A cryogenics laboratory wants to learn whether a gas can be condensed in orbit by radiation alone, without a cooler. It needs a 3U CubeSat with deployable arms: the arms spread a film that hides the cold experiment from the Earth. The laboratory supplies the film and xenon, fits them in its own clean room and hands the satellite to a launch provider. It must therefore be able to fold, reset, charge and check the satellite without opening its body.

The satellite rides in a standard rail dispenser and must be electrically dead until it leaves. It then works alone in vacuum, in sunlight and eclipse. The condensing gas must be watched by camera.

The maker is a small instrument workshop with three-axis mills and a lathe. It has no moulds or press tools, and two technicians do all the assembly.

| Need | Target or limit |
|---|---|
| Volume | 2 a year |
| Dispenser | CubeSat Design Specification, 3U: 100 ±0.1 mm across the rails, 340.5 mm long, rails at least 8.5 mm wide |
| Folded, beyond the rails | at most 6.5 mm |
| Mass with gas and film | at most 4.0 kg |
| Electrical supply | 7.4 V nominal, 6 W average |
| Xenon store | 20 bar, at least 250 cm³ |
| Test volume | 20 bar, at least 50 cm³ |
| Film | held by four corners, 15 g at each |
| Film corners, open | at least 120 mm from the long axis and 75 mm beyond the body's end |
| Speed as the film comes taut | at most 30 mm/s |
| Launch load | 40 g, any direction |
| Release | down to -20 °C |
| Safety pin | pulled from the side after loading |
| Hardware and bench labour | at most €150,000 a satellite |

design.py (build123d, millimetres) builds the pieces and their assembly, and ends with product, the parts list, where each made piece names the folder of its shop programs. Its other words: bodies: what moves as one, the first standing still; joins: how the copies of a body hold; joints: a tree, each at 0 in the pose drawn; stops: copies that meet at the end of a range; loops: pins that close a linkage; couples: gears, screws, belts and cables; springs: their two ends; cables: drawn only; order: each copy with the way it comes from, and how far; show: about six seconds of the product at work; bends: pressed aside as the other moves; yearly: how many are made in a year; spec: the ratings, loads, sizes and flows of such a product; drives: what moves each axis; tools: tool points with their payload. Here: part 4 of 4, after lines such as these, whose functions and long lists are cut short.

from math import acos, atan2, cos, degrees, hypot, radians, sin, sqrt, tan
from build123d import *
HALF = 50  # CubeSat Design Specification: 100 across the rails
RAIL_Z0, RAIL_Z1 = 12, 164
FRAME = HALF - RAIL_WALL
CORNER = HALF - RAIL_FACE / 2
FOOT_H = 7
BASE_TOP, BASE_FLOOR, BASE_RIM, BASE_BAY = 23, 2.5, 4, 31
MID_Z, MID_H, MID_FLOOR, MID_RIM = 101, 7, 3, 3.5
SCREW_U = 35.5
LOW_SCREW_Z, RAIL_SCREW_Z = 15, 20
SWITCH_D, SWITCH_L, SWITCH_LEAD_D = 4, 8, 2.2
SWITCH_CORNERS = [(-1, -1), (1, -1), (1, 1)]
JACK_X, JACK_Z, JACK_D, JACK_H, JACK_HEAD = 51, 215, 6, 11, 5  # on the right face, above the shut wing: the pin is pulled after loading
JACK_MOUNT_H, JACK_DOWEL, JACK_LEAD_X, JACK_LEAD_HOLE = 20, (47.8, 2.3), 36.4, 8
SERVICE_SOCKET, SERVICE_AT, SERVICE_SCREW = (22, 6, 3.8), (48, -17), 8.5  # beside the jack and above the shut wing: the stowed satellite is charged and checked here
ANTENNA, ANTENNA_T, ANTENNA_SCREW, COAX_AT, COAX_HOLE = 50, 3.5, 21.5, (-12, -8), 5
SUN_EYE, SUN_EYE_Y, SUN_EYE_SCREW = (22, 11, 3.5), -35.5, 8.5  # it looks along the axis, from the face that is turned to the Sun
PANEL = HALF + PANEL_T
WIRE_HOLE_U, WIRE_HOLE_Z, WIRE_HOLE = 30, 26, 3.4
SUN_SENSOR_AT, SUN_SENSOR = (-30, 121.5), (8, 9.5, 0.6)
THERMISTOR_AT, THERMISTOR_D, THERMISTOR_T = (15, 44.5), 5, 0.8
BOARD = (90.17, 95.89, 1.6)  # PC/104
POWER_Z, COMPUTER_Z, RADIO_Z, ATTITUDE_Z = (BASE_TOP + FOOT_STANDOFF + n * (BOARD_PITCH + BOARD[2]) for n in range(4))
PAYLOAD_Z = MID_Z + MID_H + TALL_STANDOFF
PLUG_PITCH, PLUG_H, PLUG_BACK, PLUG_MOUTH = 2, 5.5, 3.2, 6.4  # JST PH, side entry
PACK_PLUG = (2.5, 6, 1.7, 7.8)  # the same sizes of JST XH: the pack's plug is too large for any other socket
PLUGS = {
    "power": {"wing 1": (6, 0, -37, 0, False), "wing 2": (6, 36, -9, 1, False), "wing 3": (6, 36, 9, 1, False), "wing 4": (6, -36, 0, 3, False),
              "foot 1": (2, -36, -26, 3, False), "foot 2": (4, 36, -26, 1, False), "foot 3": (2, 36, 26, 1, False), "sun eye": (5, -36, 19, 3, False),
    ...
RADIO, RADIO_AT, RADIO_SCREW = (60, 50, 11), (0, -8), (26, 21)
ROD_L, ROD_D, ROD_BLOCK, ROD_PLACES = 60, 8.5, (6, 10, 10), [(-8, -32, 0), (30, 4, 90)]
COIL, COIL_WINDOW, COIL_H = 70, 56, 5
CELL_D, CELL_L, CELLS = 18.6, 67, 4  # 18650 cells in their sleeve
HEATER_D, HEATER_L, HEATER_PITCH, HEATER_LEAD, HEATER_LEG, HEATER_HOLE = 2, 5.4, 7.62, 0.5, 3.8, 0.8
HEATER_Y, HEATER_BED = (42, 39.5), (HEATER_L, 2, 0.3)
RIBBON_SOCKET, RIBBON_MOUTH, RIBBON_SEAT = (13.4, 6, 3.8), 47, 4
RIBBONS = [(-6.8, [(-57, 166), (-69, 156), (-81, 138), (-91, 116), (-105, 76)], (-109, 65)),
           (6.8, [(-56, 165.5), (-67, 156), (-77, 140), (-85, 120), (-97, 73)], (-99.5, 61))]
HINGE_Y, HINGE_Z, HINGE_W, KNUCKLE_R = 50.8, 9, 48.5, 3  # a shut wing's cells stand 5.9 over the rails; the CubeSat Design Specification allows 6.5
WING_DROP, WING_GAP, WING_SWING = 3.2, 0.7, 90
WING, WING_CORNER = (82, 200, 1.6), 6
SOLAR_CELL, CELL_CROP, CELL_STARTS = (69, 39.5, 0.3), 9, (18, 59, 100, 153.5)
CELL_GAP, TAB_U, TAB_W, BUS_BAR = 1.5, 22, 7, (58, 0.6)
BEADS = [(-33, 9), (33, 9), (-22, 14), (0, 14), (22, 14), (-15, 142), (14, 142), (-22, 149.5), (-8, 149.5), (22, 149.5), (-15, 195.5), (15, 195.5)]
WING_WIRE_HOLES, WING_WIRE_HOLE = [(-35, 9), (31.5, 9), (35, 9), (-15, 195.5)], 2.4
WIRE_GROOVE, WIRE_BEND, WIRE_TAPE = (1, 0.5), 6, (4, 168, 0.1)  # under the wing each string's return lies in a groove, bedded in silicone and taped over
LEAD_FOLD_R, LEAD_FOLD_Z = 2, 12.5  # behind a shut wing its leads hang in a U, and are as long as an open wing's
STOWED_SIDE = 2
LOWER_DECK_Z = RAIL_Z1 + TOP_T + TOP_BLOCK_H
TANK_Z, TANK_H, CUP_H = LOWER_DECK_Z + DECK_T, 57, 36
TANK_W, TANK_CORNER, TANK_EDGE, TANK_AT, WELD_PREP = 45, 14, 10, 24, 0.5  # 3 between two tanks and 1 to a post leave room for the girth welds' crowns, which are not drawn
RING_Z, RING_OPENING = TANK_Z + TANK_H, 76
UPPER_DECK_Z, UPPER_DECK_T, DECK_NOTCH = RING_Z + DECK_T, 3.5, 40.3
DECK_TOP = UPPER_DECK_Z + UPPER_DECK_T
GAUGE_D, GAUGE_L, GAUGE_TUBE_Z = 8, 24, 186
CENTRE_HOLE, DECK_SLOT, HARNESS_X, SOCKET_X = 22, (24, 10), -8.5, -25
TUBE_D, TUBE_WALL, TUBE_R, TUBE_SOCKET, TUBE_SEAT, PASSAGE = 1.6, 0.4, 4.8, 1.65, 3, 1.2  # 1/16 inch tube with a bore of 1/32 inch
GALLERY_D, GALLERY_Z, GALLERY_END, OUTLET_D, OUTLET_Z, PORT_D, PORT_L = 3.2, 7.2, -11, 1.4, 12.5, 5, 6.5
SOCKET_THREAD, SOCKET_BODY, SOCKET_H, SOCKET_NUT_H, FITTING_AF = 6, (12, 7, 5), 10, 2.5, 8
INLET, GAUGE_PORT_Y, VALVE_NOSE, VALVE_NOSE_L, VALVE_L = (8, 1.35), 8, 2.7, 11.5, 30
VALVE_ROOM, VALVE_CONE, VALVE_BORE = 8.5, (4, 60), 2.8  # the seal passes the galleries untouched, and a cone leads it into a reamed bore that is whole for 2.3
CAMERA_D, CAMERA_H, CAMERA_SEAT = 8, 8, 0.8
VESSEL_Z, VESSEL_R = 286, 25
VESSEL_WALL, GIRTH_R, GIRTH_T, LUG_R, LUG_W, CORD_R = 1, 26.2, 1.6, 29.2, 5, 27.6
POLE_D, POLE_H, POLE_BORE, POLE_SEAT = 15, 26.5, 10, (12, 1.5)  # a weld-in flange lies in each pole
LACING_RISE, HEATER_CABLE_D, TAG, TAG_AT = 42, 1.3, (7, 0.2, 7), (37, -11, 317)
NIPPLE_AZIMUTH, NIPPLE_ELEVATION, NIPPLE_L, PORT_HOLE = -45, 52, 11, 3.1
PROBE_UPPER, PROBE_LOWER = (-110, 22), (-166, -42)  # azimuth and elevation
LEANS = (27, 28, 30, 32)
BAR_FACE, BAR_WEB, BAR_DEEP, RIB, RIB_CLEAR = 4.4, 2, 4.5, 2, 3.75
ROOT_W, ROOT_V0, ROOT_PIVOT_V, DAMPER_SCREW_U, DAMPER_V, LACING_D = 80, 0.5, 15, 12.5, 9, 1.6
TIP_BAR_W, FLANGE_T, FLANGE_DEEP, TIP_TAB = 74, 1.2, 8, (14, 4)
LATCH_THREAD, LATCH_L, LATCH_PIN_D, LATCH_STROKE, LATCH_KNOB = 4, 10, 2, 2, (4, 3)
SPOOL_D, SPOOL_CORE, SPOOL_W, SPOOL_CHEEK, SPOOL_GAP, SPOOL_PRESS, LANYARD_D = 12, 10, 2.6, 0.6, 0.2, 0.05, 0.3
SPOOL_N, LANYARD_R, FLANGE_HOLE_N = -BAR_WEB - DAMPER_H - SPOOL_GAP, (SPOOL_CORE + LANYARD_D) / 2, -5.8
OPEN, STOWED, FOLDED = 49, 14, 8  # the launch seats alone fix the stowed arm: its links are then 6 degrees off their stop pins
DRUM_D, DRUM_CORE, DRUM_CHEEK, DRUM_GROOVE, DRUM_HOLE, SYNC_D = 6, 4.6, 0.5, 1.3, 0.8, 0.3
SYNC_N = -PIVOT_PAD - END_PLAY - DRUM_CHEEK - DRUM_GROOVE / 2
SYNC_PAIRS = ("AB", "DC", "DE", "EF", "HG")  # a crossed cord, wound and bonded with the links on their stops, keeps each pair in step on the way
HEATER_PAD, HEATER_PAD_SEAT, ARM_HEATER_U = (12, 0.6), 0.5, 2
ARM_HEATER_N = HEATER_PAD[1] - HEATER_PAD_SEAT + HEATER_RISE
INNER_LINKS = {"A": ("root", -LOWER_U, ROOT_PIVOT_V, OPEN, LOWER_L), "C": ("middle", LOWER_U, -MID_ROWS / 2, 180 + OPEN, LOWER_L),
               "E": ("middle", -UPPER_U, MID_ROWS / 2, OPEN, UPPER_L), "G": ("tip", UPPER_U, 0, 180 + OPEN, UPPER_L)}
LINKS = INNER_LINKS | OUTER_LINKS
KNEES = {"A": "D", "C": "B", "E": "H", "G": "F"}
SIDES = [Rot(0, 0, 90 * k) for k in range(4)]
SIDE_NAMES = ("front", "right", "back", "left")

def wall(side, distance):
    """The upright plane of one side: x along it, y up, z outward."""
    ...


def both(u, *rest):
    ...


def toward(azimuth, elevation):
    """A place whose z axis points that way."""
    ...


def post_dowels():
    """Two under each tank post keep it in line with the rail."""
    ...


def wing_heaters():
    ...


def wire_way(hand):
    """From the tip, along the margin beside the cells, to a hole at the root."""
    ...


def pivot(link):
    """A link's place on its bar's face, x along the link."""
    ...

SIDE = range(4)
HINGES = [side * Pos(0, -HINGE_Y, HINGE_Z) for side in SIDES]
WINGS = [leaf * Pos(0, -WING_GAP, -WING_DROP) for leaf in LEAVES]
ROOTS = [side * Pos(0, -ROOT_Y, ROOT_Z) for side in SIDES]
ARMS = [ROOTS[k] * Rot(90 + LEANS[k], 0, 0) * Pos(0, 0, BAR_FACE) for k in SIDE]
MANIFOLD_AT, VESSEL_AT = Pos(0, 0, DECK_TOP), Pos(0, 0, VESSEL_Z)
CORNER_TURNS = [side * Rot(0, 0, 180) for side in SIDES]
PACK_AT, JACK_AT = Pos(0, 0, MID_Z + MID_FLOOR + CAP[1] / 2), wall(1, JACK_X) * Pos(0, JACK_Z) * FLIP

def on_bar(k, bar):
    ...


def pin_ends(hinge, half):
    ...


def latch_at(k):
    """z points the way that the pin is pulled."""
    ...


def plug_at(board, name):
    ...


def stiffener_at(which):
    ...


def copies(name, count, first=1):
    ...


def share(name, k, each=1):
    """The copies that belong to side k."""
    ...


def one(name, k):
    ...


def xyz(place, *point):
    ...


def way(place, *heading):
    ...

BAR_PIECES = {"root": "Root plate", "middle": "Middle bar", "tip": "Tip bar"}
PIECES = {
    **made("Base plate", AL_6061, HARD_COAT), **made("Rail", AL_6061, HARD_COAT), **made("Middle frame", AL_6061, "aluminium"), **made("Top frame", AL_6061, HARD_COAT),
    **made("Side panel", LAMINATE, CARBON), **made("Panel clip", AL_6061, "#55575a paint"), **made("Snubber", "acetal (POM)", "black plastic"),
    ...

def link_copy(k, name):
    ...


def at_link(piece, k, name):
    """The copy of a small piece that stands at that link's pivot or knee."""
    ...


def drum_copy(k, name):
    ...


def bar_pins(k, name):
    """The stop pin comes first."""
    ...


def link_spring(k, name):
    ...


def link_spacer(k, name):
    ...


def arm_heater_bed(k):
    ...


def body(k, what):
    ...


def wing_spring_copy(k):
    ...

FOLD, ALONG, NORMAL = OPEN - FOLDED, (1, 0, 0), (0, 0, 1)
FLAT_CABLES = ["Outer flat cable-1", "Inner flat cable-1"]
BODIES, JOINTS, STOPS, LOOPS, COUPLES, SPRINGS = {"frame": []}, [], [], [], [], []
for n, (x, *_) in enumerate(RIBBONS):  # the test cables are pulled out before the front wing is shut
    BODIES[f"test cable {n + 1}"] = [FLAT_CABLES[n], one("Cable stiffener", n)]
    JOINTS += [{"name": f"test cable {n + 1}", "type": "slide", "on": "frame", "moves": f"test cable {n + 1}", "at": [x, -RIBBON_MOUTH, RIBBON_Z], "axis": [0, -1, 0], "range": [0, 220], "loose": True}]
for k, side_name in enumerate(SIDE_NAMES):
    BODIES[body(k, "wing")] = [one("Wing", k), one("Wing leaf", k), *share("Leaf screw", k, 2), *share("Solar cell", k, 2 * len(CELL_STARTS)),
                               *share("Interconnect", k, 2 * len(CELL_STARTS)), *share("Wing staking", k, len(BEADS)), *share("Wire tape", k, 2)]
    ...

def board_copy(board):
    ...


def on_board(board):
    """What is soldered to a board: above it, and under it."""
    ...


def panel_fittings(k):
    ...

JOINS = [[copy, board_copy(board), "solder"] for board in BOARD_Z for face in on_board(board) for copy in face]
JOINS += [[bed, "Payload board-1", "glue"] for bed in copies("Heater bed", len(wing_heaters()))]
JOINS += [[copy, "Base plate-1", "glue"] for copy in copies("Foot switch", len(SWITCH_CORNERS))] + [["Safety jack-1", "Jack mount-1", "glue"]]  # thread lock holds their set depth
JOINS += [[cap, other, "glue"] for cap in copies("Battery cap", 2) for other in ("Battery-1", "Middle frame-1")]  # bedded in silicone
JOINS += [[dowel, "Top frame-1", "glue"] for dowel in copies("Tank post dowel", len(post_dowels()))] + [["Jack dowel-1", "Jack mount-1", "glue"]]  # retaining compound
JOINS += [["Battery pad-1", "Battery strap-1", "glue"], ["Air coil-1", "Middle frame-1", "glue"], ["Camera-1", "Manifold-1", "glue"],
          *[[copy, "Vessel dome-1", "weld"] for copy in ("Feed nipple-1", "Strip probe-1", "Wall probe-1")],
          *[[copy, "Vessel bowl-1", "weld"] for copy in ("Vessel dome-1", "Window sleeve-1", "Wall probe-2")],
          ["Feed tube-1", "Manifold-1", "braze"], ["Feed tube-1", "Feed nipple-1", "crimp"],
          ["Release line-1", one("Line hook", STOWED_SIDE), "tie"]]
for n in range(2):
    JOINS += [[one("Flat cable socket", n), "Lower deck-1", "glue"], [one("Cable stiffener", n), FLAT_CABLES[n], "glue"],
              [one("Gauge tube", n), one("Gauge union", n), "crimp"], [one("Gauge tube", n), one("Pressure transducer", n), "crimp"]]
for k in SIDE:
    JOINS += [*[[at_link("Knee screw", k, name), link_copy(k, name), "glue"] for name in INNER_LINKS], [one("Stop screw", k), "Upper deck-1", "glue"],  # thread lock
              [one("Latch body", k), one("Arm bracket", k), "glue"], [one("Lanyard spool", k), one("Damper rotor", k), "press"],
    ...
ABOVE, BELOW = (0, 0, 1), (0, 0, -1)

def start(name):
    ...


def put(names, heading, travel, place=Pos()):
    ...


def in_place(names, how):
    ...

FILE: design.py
def group(name, steps, heading, travel, place=Pos()):
    return [{"group": name, "steps": steps}, put("@" + name, heading, travel, place)]


def from_side(k, names, travel):
    return put(names, NORMAL, travel, wall(k, 0))


def board_steps(board):
    above, under = on_board(board)
    steps = [start(board_copy(board))] + [put(copies("Heater bed", len(wing_heaters())), ABOVE, 5)] * (board == "payload")
    steps += [put(names, heading, 20) for names, heading in ((above, ABOVE), (under, BELOW)) if names]
    if board == "radio":
        steps += [put(copies("Radio screw", 4), BELOW, 12)]
    if board == "attitude":
        steps += [put(copies("Torque rod", 2), ABOVE, 15), put(copies("Rod screw", 4), BELOW, 10)]
    return group(f"{board} board", steps, ABOVE, 40)


def bus_steps():
    steps = [start("Base plate-1"), put(copies("Foot switch", 3), BELOW, 12), put(["Patch antenna-1", "Fine sun sensor-1"], BELOW, 12),
             put(copies("Antenna screw", 4) + copies("Sensor screw", 2), BELOW, 12), put(copies("Foot standoff", 4), ABOVE, 10), *board_steps("power")]
    for n, board in enumerate(("computer", "radio", "attitude")):
        steps += [put(share("Standoff", n, 4), ABOVE, 25), *board_steps(board)]
    steps += [put(copies("Board screw", 4), ABOVE, 15)]
    steps += [put(one("Rail", k), (-1, -1, 0), 25, SIDES[k]) for k in SIDE] + [from_side(k, share("Rail screw", k, 2)[0], 10) for k in SIDE]
    steps += group("battery tray", [start("Middle frame-1"), put("Air coil-1", BELOW, 10),
                                    *group("pack", [start("Battery-1"), from_side(0, "Battery cap-1", 10), from_side(2, "Battery cap-2", 10)], ABOVE, 20),
                                    *group("strap", [start("Battery strap-1"), put("Battery pad-1", BELOW, 25)], ABOVE, 30),
                                    put(copies("Strap screw", 4), ABOVE, 25), put(copies("Tall standoff", 4), ABOVE, 25)], ABOVE, 80)
    return steps + [from_side(k, share("Rail screw", k, 2)[1], 10) for k in SIDE] + board_steps("payload") + [put(copies("Board screw", 4, 5), ABOVE, 15)]


def pin_steps(pin, k, hinge):
    """A hinge's pin, and the two screws that shut it in."""
    return [put(one(pin, k), ALONG, 70, hinge), *[put(screw, NORMAL, 10, end) for screw, end in zip(share(f"{pin} screw", k, 2), pin_ends(hinge, 0))]]


def arm_steps(k):
    def front(names):
        return put(names, NORMAL, 15, ARMS[k])

    def back(names):
        return put(names, BELOW, 15, ARMS[k])

    def fit_out(bar):
        links = [name for name in LINKS if LINKS[name][0] == bar]
        inner = [name for name in links if name in INNER_LINKS]
        return [start(one(BAR_PIECES[bar], k)), front([pin for name in links for pin in bar_pins(k, name)]), back([drum_copy(k, name) for name in links]),
                front([link_spacer(k, name) for name in links]), front([link_spring(k, name) for name in links if name not in inner]), front([link_copy(k, name) for name in inner]),
                *[front([at_link(piece, k, name) for name in inner]) for piece in ("Inner arm spring", "Spring cup", "Pivot screw", "Knee washer")]]

    def outer(name):
        knee = next(inner for inner in KNEES if KNEES[inner] == name)
        return [front(link_copy(k, name)), front(at_link("Knee screw", k, knee))]

    def screw(name):
        return [front(at_link("Pivot screw", k, name))]

    damper = [back([one("Damper", k), one("Damper rotor", k)]), back(one("Lanyard spool", k)), back(share("Damper screw", k, 2))]
    steps = [*fit_out("root"), *damper, back(one("Root spring", k)), put(one("Arm bracket", k), (0, 1, 0), 25, SIDES[k]), *pin_steps("Root pin", k, ROOTS[k]),
             put([one("Latch body", k), one("Latch pin", k)], NORMAL, 35, latch_at(k)), *outer("D")]
    steps += group(body(k, "middle"), [*fit_out("middle"), front(one("Heater pad", k)), front(arm_heater_bed(k)), front(one("Arm heater", k))], BELOW, 15, ARMS[k])
    steps += [*screw("D"), *outer("B"), *screw("B"), *outer("H"), *group(body(k, "tip"), fit_out("tip"), BELOW, 15, ARMS[k]), *screw("H"), *outer("F"), *screw("F")]
    # The bracket's screws are brought in beside the lower knees, and driven through the top ring
    return [*group(body(k, "arm"), steps, NORMAL, 50, wall(k, 0)), {"put": share("Arm bracket screw", k, 2), "path": [[0, 0, 56], way(wall(k, 0), 0, 0, 110)]}]


def deck_steps():
    """The plumbing is brazed, cleaned and leak-tested on the bench, and comes down on the tanks with the upper deck."""
    brazed = group("brazed manifold", [start("Manifold-1"), put(copies("Tank tube", 4), ABOVE, 10), from_side(0, "Feed tube-1", 10)], ABOVE, 15)
    jack = [start("Jack mount-1"), put("Jack dowel-1", ABOVE, 10), from_side(1, ["Safety jack-1", "Safety pin-1"], 20)]
    return [start("Upper deck-1"), put("Deck socket-1", BELOW, 20), put(["Socket nut-1", *copies("Stop screw", 4)], ABOVE, 20), put("Deck ring-1", BELOW, 15),
            put(copies("Pressure transducer", 2), BELOW, 10), *group("jack", jack, BELOW, 10), put(copies("Deck screw", 3), ABOVE, 15),
            put("Service socket-1", BELOW, 10), put(copies("Service screw", 2), BELOW, 12),
            *brazed, put(copies("Manifold screw", 2), BELOW, 12), put(copies("Gauge union", 2), BELOW, 15), *group("valve", [start("Feed valve-1"), put("Valve seal-1", ABOVE, 5)], BELOW, 20),
            from_side(1, "Fill valve-1", 15), from_side(2, "Burst disc-1", 15), put(copies("Gauge tube", 2), BELOW, 60)]


def payload_steps():
    nipple = toward(NIPPLE_AZIMUTH, NIPPLE_ELEVATION)
    lower_deck = [start("Lower deck-1"), put("Tie rod-1", ABOVE, 10), put("Tie rod screw-1", BELOW, 10), *[put(socket, BELOW, 10) for socket in copies("Flat cable socket", 2)]]
    steps = [start("Top frame-1"), put(copies("Tank post dowel", len(post_dowels())), ABOVE, 10), *group("lower deck", lower_deck, ABOVE, 10),
             put(copies("Tank post", 4), ABOVE, 65), put(copies("Tank post screw", 4), BELOW, 20)]
    for k in SIDE:
        steps += group(f"tank {k + 1}", [start(one("Tank cup", k)), put(one("Tank lid", k), ABOVE, 10)], ABOVE, 70)
    steps += [put(copies("Tank cushion", 4), ABOVE, 12), put(copies("Tank union", 4), ABOVE, 15), *group("upper deck", deck_steps(), ABOVE, 65), put("Deck screw-4", ABOVE, 15)]
    steps += [{"group": "vessel", "steps": [
        start("Vessel bowl-1"), put("Vessel dome-1", ABOVE, 10), put("Feed nipple-1", NORMAL, 10, nipple), put(["Window-1", "Window sleeve-1"], BELOW, 10), put("Strip probe-1", ABOVE, 55),
        put("Wall probe-1", NORMAL, 15, toward(*PROBE_UPPER)), put("Wall probe-2", NORMAL, 15, toward(*PROBE_LOWER))]},
        {"put": ["@vessel"], "path": [way(nipple, 0, 0, -TUBE_SEAT - 0.2), [0, 80, 0]]}, {"put": ["Camera-1"], "path": [[0, 0, 1.2], [0, 65, 0]]}]
    for k in SIDE:
        steps += group(f"post {k + 1}", [start(one("Top post", k)), put(one("Top post dowel", k), BELOW, 10), put(one("Corner pad", k), BELOW, 10), put(one("Top post screw", k), BELOW, 15)], ABOVE, 110)
    # The top ring braces the posts before any cord pulls on them
    steps += [put(copies("Pad screw", 4), ABOVE, 25), put("Top ring-1", ABOVE, 20), put(copies("Post tip", 4), ABOVE, 15), in_place(copies("Vessel cord", 8), "tied")]
    for k in SIDE:
        steps += arm_steps(k)
    return group("payload", steps, ABOVE, 20)


def side_steps(k):
    """On the bench a wing's leads are passed through its side panel and crimped into their plug; that is mated as the panel is offered up, and the leads are staked last."""
    sensors, beads = panel_fittings(k)
    cells, combs = (share(name, k, 2 * len(CELL_STARTS)) for name in ("Solar cell", "Interconnect"))
    half = len(CELL_STARTS)
    hinge_steps = [start(one("Wing bracket", k)), from_side(k, wing_spring_copy(k), 15), from_side(k, one("Wing leaf", k), 20), *pin_steps("Hinge pin", k, HINGES[k])]
    steps = [*group(body(k, "hinge"), hinge_steps, NORMAL, 20, wall(k, 0)), from_side(k, [*share("Bracket screw", k, 2), one("Brass screw", k)], 15)]
    steps += group(body(k, "panel"), [start(one("Side panel", k)), from_side(k, sensors, 10)], NORMAL, 10, wall(k, 0))
    steps += [from_side(k, share("Panel foot screw", k, 2) + share("Panel screw", k, 2), 12), from_side(k, share("Panel clip", k, 2) + share("Snubber", k, 2), 10),
              from_side(k, share("Clip screw", k, 2) + share("Snubber screw", k, 2), 15)]
    steps += group(body(k, "wing"), [start(one("Wing", k)), *[put(names, heading, 5, WINGS[k]) for kind in (cells, combs) for names, heading in ((kind[:half], ABOVE), (kind[half:], BELOW))],
                                     put(share("Wire tape", k, 2), BELOW, 5, WINGS[k]), in_place(share("Wing staking", k, len(BEADS)), "poured")], BELOW, 10, WINGS[k])
    return steps + [put(share("Leaf screw", k, 2), BELOW, 10, WINGS[k]), in_place(beads, "poured")]


ORDER = bus_steps() + payload_steps() + [from_side(k, share("Payload screw", k, 2), 10) for k in SIDE]
for k in (2, 0, 3, 1):  # the right side, which has the back wing's socket too, is shut last
    ORDER += side_steps(k)
# The release line is hooked on through the eyelet of the closed bus, and knotted once the wing is shut
ORDER += [in_place("Release line-1", "tied"), put("Cable tag-1", (1, 0, 0), 10)]
for n in range(2):
    ORDER += group(f"test cable {n + 1}", [start(FLAT_CABLES[n]), put(one("Cable stiffener", n), (0, -1, 0), 5, stiffener_at(n))], (0, -1, 0), 15)


# ---------------------------------------------------------------- Cables
RIGHT, LEFT, BACK, FRONT = (1, 0, 0), (-1, 0, 0), (0, 1, 0), (0, -1, 0)
RED, VIOLET, WHITE, GREY, ARAMID = "#b0283c plastic", "#5a3a9a plastic", "#f4f0e2 plastic", "#9aa0a6 plastic", "#e6c860 plastic"
CELL_WIRE_D, WING_WIRE_D, LEAD_D, PAIR_D, BRANCH_D, HARNESS_D = 0.3, 0.6, 0.9, 1.2, 2, 3.2
SERVICE_LEAD_D, SERVICE_LEAD_X = 1.5, 33.8
GAP_X, GAP_Y, SLOT_X, SPLIT_Z = 46.8, 49, 42, 168.5  # between the boards and the side panels; in the middle frame's slots; where the deck harness divides


def run(*points, on="frame", place=Pos()):
    """Points of a cable, each with its heading."""
    return [[on, xyz(place, *point), way(place, *Vector(heading).normalized())] for point, heading in points]


def into_plug(board, name, offset=0):
    return run(((offset, -(PACK_PLUG[3] if name == "battery" else PLUG_MOUTH), PLUG_H / 2), BACK), place=plug_at(board, name))


def up_into_plug(name, offset=0):
    """A service loop in the base plate's pocket, then out and round into a plug under the power board."""
    r = PLUG_H / 2
    return run(((offset, 4, 13), FRONT), ((offset, -PLUG_MOUTH - 0.5, 3 * r), FRONT), ((offset, -PLUG_MOUTH - 0.5 - r, 2 * r), BELOW), place=plug_at("power", name)) + into_plug("power", name, offset)


def down_into_plug(name, offset=0):
    """From under the top frame's beams, round the payload board's edge and into a plug under it."""
    _, x, y, side, _ = PLUGS["payload"][name]
    reach = GAP_X + 0.6 - abs(x) if side % 2 else GAP_Y - abs(y)
    return run(((offset, 6 - reach, -9.2), FRONT), ((offset, -reach, -0.5), ABOVE), place=plug_at("payload", name)) + into_plug("payload", name, offset)


def down_the_stack(x, y):
    """Through a slot of the middle frame, then between the boards and the side panel."""
    gap = GAP_X * x / abs(x)
    return run(((x, y, MID_Z + 6), BELOW), ((x, y, MID_Z), BELOW), ((gap, y, ATTITUDE_Z + 2), BELOW), ((gap, y, COMPUTER_Z), BELOW))


def cable(d, finish, *runs):
    return {"d": d, "finish": finish, "through": [point for points in runs for point in points]}


def wing_cables(k):
    """Each face's string leaves by two enamelled wires, no higher than the cells; under the staking they are spliced to leads that loop over the hinge and go in through the panel."""
    lift, wing, side = CELL_WIRE_D / 2 + 0.03, body(k, "wing"), SIDES[k]
    over, under, sunk, tip_s = lift, -WING[2] - lift, WIRE_GROOVE[1] - WING[2] - lift, CELL_STARTS[-1] + SOLAR_CELL[1]
    root_s, (left_hole, inner_hole, outer_hole, tip_hole) = CELL_STARTS[0] - CELL_GAP, WING_WIRE_HOLES
    lie = WING_WIRE_D / 2 + 0.05
    skin = -PANEL - lie

    def up_through(hole):
        return ((hole[0], -hole[1], -WING[2] / 2), (0, 0.6, 1))

    def in_groove(hand):
        return [((*tuple(edge @ t)[:2], sunk), tuple(edge % t)) for edge in wire_way(hand).edges() if edge.geom_type == GeomType.CIRCLE for t in (0, 1)]

    def fold(u, hand):
        """The U of a shut wing's lead: down on the wing's face, and up on the panel's."""
        face = lie - HINGE_Y - WING_DROP
        across = Vector(-hand * sqrt((2 * LEAD_FOLD_R) ** 2 - (skin - face) ** 2), skin - face)
        down = Vector(u, face, LEAD_FOLD_Z)
        return run((down, BELOW), on=wing, place=side) + run((down + across / 2 - (0, 0, LEAD_FOLD_R), across), (down + across, ABOVE), place=side)

    # A string's minus is at the root and violet, its plus at the tip and red
    strings = [(VIOLET, -1, 0, [((-TAB_U, -root_s, over), BACK), ((-26, -12, over), LEFT), ((-29.5, -10, over), BACK)]),
               (RED, -1, 1, [((-8, -tip_s, over), FRONT), ((-11, -tip_hole[1], over), LEFT), ((tip_hole[0], -tip_hole[1], -WING[2] / 2), (-1, 0, -0.8)), ((-18, -tip_hole[1], sunk), LEFT),
                                *in_groove(-1), up_through(left_hole)]),
               (VIOLET, 1, 0, [((TAB_U, -root_s, under), (1, 0.4, 0)), ((inner_hole[0], -inner_hole[1] - 3, under), BACK), up_through(inner_hole)]),
               (RED, 1, 1, [((8, -tip_s, under), (1, -0.5, 0)), ((14, -tip_hole[1], under), RIGHT), ((18, -tip_hole[1], sunk), RIGHT), *in_groove(1), up_through(outer_hole)])]
    cables = []
    for colour, hand, outer, points in strings:
        u, splice_u = hand * (WIRE_HOLE_U + outer - 0.5), points[-1][0][0]
        splice = ((splice_u, -7.5, lie), BACK)
        cables += [cable(CELL_WIRE_D, "copper", run(*points, splice, on=wing, place=WINGS[k])),
                   cable(WING_WIRE_D, colour, run(splice, ((splice_u, -5, lie), BACK), on=wing, place=WINGS[k]), fold(splice_u, hand) * (k == STOWED_SIDE),
                         run(((hand * (WIRE_HOLE_U - 3 + 7 * outer), skin, WIRE_HOLE_Z - 8), ABOVE), ((u, skin, WIRE_HOLE_Z - 1.6), ABOVE),
                             ((u, skin + 2.2, WIRE_HOLE_Z + 0.6), BACK), ((u, -FRAME, WIRE_HOLE_Z + 0.6), BACK),
                             ((u - 4 * hand, -36, BASE_TOP + 1.5), (-hand, 2, -0.7)), ((u / 2, -22, BASE_TOP - 5), (-hand, 0.3, 0)), place=side),
                         up_into_plug(f"wing {k + 1}", -hand * (3 + PLUG_PITCH * outer)))]
    gap_s = CELL_STARTS[-2] + SOLAR_CELL[1]
    return cables + [cable(CELL_WIRE_D, "copper", run(((u, -gap_s, z), FRONT), ((u, CELL_GAP - CELL_STARTS[-1], z), FRONT), on=wing, place=WINGS[k])) for z in (over, under) for u, in both(4)]


def sensor_cables(k):
    (u, z), (sun_u, sun_z) = THERMISTOR_AT, SUN_SENSOR_AT
    return [cable(0.5, WHITE, run(((u, -PANEL, z + 0.5), BACK), ((u, -50.7, z + 0.5), BACK), ((u, -48.9, z - 1.3), BELOW), ((u, -48.9, POWER_Z), BELOW), ((u, -42, BASE_TOP + 2), BACK),
                                  ((u / 2, -22, BASE_TOP - 5), LEFT), place=SIDES[k]), up_into_plug(f"wing {k + 1}")),
            cable(0.8, WHITE, run(((sun_u, -PANEL, sun_z), BACK), ((sun_u, -HALF, sun_z), BACK), ((sun_u + 6, -38, sun_z + 13), ABOVE), ((sun_u + 4, -GAP_Y, PAYLOAD_Z - 4), ABOVE),
                                  ((sun_u + 6, -GAP_Y, PAYLOAD_Z + BOARD[2]), ABOVE), place=SIDES[k]), into_plug("payload", f"sun {k + 1}"))]


def sync_cord(k, pair):
    """A figure of eight round two drums of one bar."""
    bar, r = LINKS[pair[0]][0], (DRUM_CORE + SYNC_D) / 2
    centres = [pivot(name).position for name in pair]
    span = centres[1] - centres[0]
    line, leave, through = degrees(atan2(span.Y, span.X)), degrees(acos(2 * r / span.length)), []
    for name, centre, base, turn in zip(pair, centres, (line, line + 180), (1, -1)):
        swing = FOLD / 2 * (1 if name in INNER_LINKS else -1)
        for on, angle in ((bar, turn * leave), (bar, turn * 120), (name, 180 + swing), (bar, -turn * 120), (bar, -turn * leave)):
            through += run(((r, 0, SYNC_N), (0, turn, 0)), on=body(k, on), place=on_bar(k, bar) * Pos(centre) * Rot(0, 0, base + angle))
    return cable(SYNC_D, ARAMID, through[2:], through[:3])


def lanyard(k):
    """From the damper's spool, behind the middle bar, to a knot on the tip bar's flange."""
    n = SPOOL_N - SPOOL_W / 2
    return cable(LANYARD_D, ARAMID, run(((LANYARD_R, DAMPER_V, n), FRONT), on=body(k, "spool"), place=on_bar(k, "root")),
                 run(((0, DAMPER_V - LANYARD_R, n), LEFT), ((-LANYARD_R, DAMPER_V, n), BACK), on=body(k, "root"), place=on_bar(k, "root")),
                 run(((-LANYARD_R, RIB_CLEAR + FLANGE_T, FLANGE_HOLE_N), BACK), on=body(k, "tip"), place=on_bar(k, "tip")))


def from_socket(azimuth):
    return run(((1.6, 0, SOCKET_H), ABOVE), place=Pos(SOCKET_X, 0, DECK_TOP) * Rot(0, 0, azimuth))


def heater_cable(k, azimuth, *points):
    """A twisted pair from the deck's socket, out under the top ring, to the back of the middle bar."""
    return cable(HEATER_CABLE_D, WHITE, from_socket(azimuth), run(*points), run(((ARM_HEATER_U, 0, ARM_HEATER_N - HEATER_LEG), ABOVE), on=body(k, "middle"), place=on_bar(k, "middle")))


def into_probe(port):
    return run(((0, 0, VESSEL_R + 2), BELOW), place=VESSEL_AT * toward(*port))


CABLES = [item for k in SIDE for item in wing_cables(k) + sensor_cables(k) + [sync_cord(k, pair) for pair in SYNC_PAIRS] + [lanyard(k)]]

for n, (sx, sy) in enumerate(SWITCH_CORNERS):
    x, y = sx * CORNER, sy * CORNER
    CABLES += [cable(PAIR_D, RED, run(((x, y, SWITCH_L), ABOVE), ((x, y, BASE_TOP), ABOVE), ((x, y - 7 * sy, BASE_TOP + 6), (0, -sy, 0)), ((sx * GAP_X, sy * 30.5, POWER_Z - PLUG_H / 2), (0, -sy, 0))),
                     into_plug("power", f"foot {n + 1}"))]
for x, y, turn in ROD_PLACES:
    CABLES += [cable(0.5, "copper", run(((u, ROD_BLOCK[1] / 2, 2.5), BACK), ((u, ROD_BLOCK[1] / 2 + 2.5, 0), BELOW), place=Pos(x, y, ATTITUDE_Z + BOARD[2]) * Rot(0, 0, turn))) for u, in both((ROD_L - ROD_BLOCK[0]) / 2)]
for n, (x, *_) in enumerate(RIBBONS):
    CABLES += [cable(LEAD_D, GREY, run(((x, RIBBON_SOCKET[1] - RIBBON_MOUTH, LOWER_DECK_Z - 2), BACK), ((1.5 * x, -31, LOWER_DECK_Z - 5.7), BELOW)), down_into_plug(f"test {n + 1}"))]
for turn in CORNER_TURNS:  # lacing from lug to lug holds the leads on the vessel
    for up in (1, -1):
        lug, crown = (GIRTH_R, 0, up * GIRTH_T), (VESSEL_R + 0.4, 0, 0)
        CABLES += [cable(0.5, ARAMID, run((lug, (-0.1, 0.6, up)), place=VESSEL_AT * turn), run((crown, BACK), place=VESSEL_AT * turn * Rot(0, 0, 45) * Rot(0, -up * LACING_RISE, 0)),
                         run((lug, (0.1, 0.6, -up)), place=VESSEL_AT * turn * Rot(0, 0, 90)))]
for sy in (-1, 1):
    CABLES += [cable(LEAD_D, WHITE, run(((2, sy * 42, RING_Z - GAUGE_L), BELOW), ((2, sy * 42, TANK_Z + 11), BELOW), ((1, sy * 34, TANK_Z + 3.5), (0, -sy, 0)), ((1, sy * 10, TANK_Z + 3.5), (0, -sy, 0)),
                                        ((2, sy * 4, LOWER_DECK_Z), BELOW), ((10, 3 * sy - 8, RAIL_Z1 - 2), (1, -0.6, 0))), down_into_plug("gauges", -3 * sy))]
CABLES += [
    cable(PAIR_D, RED, run(((JACK_X - JACK_H, 0, JACK_Z), LEFT), ((JACK_LEAD_X, 0, JACK_Z - 3.6), BELOW), ((JACK_LEAD_X, 0, RAIL_Z1 + 3), BELOW), ((42, 1, RAIL_Z1 - 3), RIGHT),
                           ((GAP_X + 0.6, 2, PAYLOAD_Z + 2), BELOW), ((GAP_X + 0.6, 2, PAYLOAD_Z - 8), BELOW)), down_the_stack(SLOT_X, -9), into_plug("power", "jack")),
    cable(SERVICE_LEAD_D, GREY, run(((SERVICE_AT[0] - SERVICE_SOCKET[1] / 2, -12, RING_Z - 1.6), (-1, 0.5, 0)), ((39.5, -4.5, RING_Z - 2.2), (-1, 1.3, -0.4)), ((SERVICE_LEAD_X, 0, TANK_Z + TANK_H - 12), BELOW),
                                    ((SERVICE_LEAD_X, 0, RAIL_Z1 + 4), BELOW), ((30, 12, RAIL_Z1 - 2), (-0.4, 1, 0))), down_into_plug("service")),
    *[cable(PAIR_D, colour, run(((CELLS * CELL_D / 2, y, 0), RIGHT), place=PACK_AT), down_the_stack(SLOT_X, y), into_plug("power", *plug))  # plus, the thermistor's pair, minus, and the heater's pair
      for colour, y, plug in ((RED, -4, ("battery", -4)), (WHITE, 0, ("battery", 0)), ("black plastic", 4, ("battery", 4)), (GREY, 8, ("pack heater",)))],
    cable(PAIR_D, RED, run(((0, -PLUG_MOUTH, PLUG_H / 2), FRONT), ((0, -PLUG_MOUTH - 4, PLUG_H / 2 + 4), ABOVE), place=plug_at("payload", "charge")), down_the_stack(-SLOT_X, 8), into_plug("power", "charge")),
    cable(2.2, GREY, run(((PLUGS["computer"]["harness"][1] - PLUG_MOUTH, 0, COMPUTER_Z + BOARD[2] + PLUG_H / 2), LEFT), ((-GAP_X, 0, RADIO_Z), ABOVE), ((-GAP_X, 0, ATTITUDE_Z + 2), ABOVE),
                         ((-SLOT_X, 0, MID_Z), ABOVE), ((-SLOT_X, 0, MID_Z + MID_H), ABOVE), ((-GAP_X, PLUGS["payload"]["harness"][2], PAYLOAD_Z - 9.4), ABOVE)), into_plug("payload", "harness")),
    cable(LEAD_D, WHITE, run(((0, SUN_EYE_Y, FOOT_H + 2 * BASE_FLOOR), ABOVE), ((-2, -28, 16), BACK), ((-10, 8, 16), BACK)), up_into_plug("sun eye")),
    cable(PAIR_D, "black plastic", run(((*COAX_AT, FOOT_H + 2 * BASE_FLOOR), ABOVE), ((-22, -12, 22), (-1, 0, 0.3)), ((-40, -14, 26), LEFT), ((-GAP_X, -14, POWER_Z), ABOVE), ((-GAP_X, -10, RADIO_Z), ABOVE),
                                       ((-RADIO[0] / 2 - 3, RADIO_AT[1], RADIO_Z + BOARD[2] + RADIO[2] / 2), RIGHT))),
    cable(LEAD_D, "copper", run(((-COIL / 2, PLUGS["attitude"]["coil"][2], MID_Z - COIL_H / 2), LEFT), ((-GAP_X, PLUGS["attitude"]["coil"][2], MID_Z - 8.5), BELOW)), into_plug("attitude", "coil")),
    cable(PAIR_D, WHITE, run(((0, 0, DECK_TOP - VALVE_L), BELOW), ((0, 0, LOWER_DECK_Z - 1), BELOW), ((9, -1, RAIL_Z1 - 2), RIGHT)), down_into_plug("valve")),
    cable(HARNESS_D, WHITE, run(((SOCKET_X + SOCKET_BODY[0] / 2, 0, UPPER_DECK_Z - SOCKET_BODY[2] / 2), RIGHT), ((HARNESS_X, 0, UPPER_DECK_Z - 13), BELOW), ((HARNESS_X, 0, SPLIT_Z), BELOW))),
    *[cable(BRANCH_D, WHITE, run(((HARNESS_X, 0, SPLIT_Z), BELOW), ((HARNESS_X + 6.3 * sx, 2, RAIL_Z1 - 1.8), (sx, 0.4, 0))), down_into_plug(name)) for name, sx in (("arms", -1), ("probes", 1))],
    cable(LEAD_D, WHITE, from_socket(0), run(((-17, 0, 252.5), RIGHT), ((-CAMERA_D / 2, 0, 252.5), RIGHT))),
    cable(PAIR_D, WHITE, from_socket(60), run(((-26, 14, 272), ABOVE), ((-24, 16, 305), ABOVE), ((-10, 8, 324), (1, -1, 0)), ((0, 0, VESSEL_Z + POLE_H + 2), BELOW))),
    cable(LEAD_D, WHITE, from_socket(-60), run(((-29, -14, 275), ABOVE), ((-17, -24.5, 290), (1, -0.9, 0.9)), ((-11.5, -29, 298), (1, -0.2, 0.3))), into_probe(PROBE_UPPER)),
    cable(LEAD_D, WHITE, from_socket(-20), run(((-26, -5, 258), ABOVE)), into_probe(PROBE_LOWER)),
    heater_cable(0, -100, ((-20, -20, 263), (1, -1, 0.3)), ((2, -36, 284), (0.2, -0.3, 1)), ((4, -62, 335), (0, -0.8, 1))),
    heater_cable(1, 100, ((-16, 22, 263), (1, 0.6, 0)), ((20, 19, 265), (1, -0.8, 0.3)), ((35, 0, 290), (0.1, -0.4, 1)), *[((*TAG_AT[:2], TAG_AT[2] + z), ABOVE) for z, in both(TAG[2] / 2)],
                 ((48, -9, 329), (1, 0.2, 0.5)), ((72, -2, 343), (1, 0.2, 0.6))),
    heater_cable(2, 140, ((-24, 22, 265), (0, 0.3, 1)), ((-22, 20, 300), ABOVE), ((-20, 40, 326), (0.1, 1, 0.5)), ((-8, 72, 346), (0.3, 1, 0.5))),
    heater_cable(3, 180, ((-33, 20, 266), ABOVE), ((-33, 18, 308), ABOVE), ((-46, 18, 322), (-1, 0, 0.4)), ((-74, 4, 344), (-1, -0.4, 0.6))),
    cable(1, GREY, run(((-SCREW_U, PANEL, LOW_SCREW_Z), (-1, 0.3, 0)), ((-HALF, 53.5, 14), LEFT), ((-68, 54, 8), (-1, 0, -0.5)))),  # the bench's earth lead
]


def pose(joint, angle):
    return {f"{SIDE_NAMES[k]} {joint}": angle(k) for k in SIDE}


product = {
    "name": "CubeSat",
    "yearly": 2,
    "pieces": PIECES,
    "bodies": BODIES,
    "joins": JOINS,
    "joints": JOINTS,
    "stops": STOPS,
    "loops": LOOPS,
    "couples": COUPLES,
    "springs": SPRINGS,
    "bends": [["Release line-1", one("Wing", STOWED_SIDE)]],
    "drives": [],  # springs open every axis; there is no motor
    # Solar strings: 8 of four cells, 9.4 V 0.43 A each, by red and violet wires to the power board's wing plugs, and through its blocking diodes to the array's node.
    # Battery rail, 6 to 10.7 V, 1.5 A: from that node through a fuse of 2 A, two foot switches and the safety pin's jack in series; any of them cuts every load. Sunlight alone starts it.
    # Pack: 2S2P, 7.4 V, on a plug of its own kind, fused at 3 A; the third foot switch lies in its minus, so that a switch lead that touches the frame carries nothing.
    # It feeds the node through a diode, and is charged from it (2.2 A at most) while it is under 8.3 V and between 0 and 45 C. Pack heater: battery rail, 0.35 A, fused at 0.75 A, by the grey pair, on under 5 C.
    # On the ground the first flat cable, or the service socket once the wings are shut, charges the pack at 1 A through fuses in both leads, and reads its voltage, with the pin in.
    # 5 V 1.1 A and 3.3 V 0.2 A: converters on the power board, off under 6 V and on again at 6.7 V; over the stack connector, and by the grey harness to the payload board.
    # Torque rods and air coil: 5 V, 40 and 120 mA, from H-bridges on the attitude board. Transceiver: 5 V 0.8 A on the radio board, off until the computer calls it; coaxial cable to the antenna.
    # Release rail, 5 V 1 A: a converter on the payload board, dead until the controller arms it, and shut off by a timer of its own after 10 s at most. One heater at a time takes 4.3 to 4.8 W from it for 8 s.
    # Each wing heater has its MOSFET; each arm heater has a high-side switch, a fuse of 1.25 A, and a white pair from the deck harness. A wing's release shows on the sun sensor that it uncovers.
    # Feed valve: battery rail, 0.14 A, fused at 0.5 A, from a MOSFET, shut without power. Transducers: 5 V, fused at 0.25 A. Coarse sun sensors and probes: the payload controller's inputs.
    # Payload controller: 3.3 V from a converter of its own, off under 6 V. Camera: 3.3 V 61 mA from another, fused at 0.25 A, by the deck harness.
    # Fine sun sensor: 3.3 V and I2C from a plug under the power board. Panel thermistors: the wing plugs. The flat cables and the service socket carry console and programming lines; rails reach them only through resistors.
    "cables": CABLES,
    "order": ORDER,
    # Each arm's share of the Earth shield's film, an estimate; the film is not fitted.
    "tools": [{"on": one("Tip bar", k), "at": xyz(on_bar(k, "tip"), 0, RIB_CLEAR, -FLANGE_DEEP - TIP_TAB[1] / 2), "payload_kg": 0.015} for k in SIDE],
    "show": [{"move": pose("reach", lambda k: STOWED - OPEN) | pose("latch", lambda k: LATCH_STROKE) | {"test cable 1": 220, "test cable 2": 220}, "seconds": 1},
             {"move": pose("lean", lambda k: -LEANS[k]) | pose("wing", lambda k: -WING_SWING * (k != STOWED_SIDE)), "seconds": 1},
             {"move": pose("wing", lambda k: WING_SWING * (k == STOWED_SIDE)), "seconds": 1.3},
             {"move": pose("lean", lambda k: 0), "seconds": 0.7},
             {"move": pose("latch", lambda k: 0), "seconds": 0.1},
             {"move": pose("reach", lambda k: 0), "seconds": 2.4}],
    "spec": {"grams": 3640, "volts": 7.4, "watts": 6, "loads": [{"in": copy, "bar": 20} for copy in ("Tank cup-1", "Vessel bowl-1")],
             # A heater is hot for one pulse of 8 s, and is meant to melt the line that lies on it. Its mica bed is passive, and takes about 0.5 W from it, an estimate.
             "hot": {copy: 310 for copy in copies("Wing heater", 4 * len(HEATER_Y)) + copies("Arm heater", 4)} | {copy: 125 for copy in copies("Heater bed", 4 * len(HEATER_Y) + 4)},
             "flows": [{"of": "xenon", "bar": 20, "in": [TANK_AT, TANK_AT, TANK_Z + CUP_H], "out": [VALVE_BORE, 0, DECK_TOP + GALLERY_Z], "bore": 0.7},
                       {"of": "xenon", "bar": 20, "in": [0, 0, DECK_TOP + OUTLET_Z], "out": [VESSEL_R / 2, 0, VESSEL_Z], "bore": 0.7}]},
}
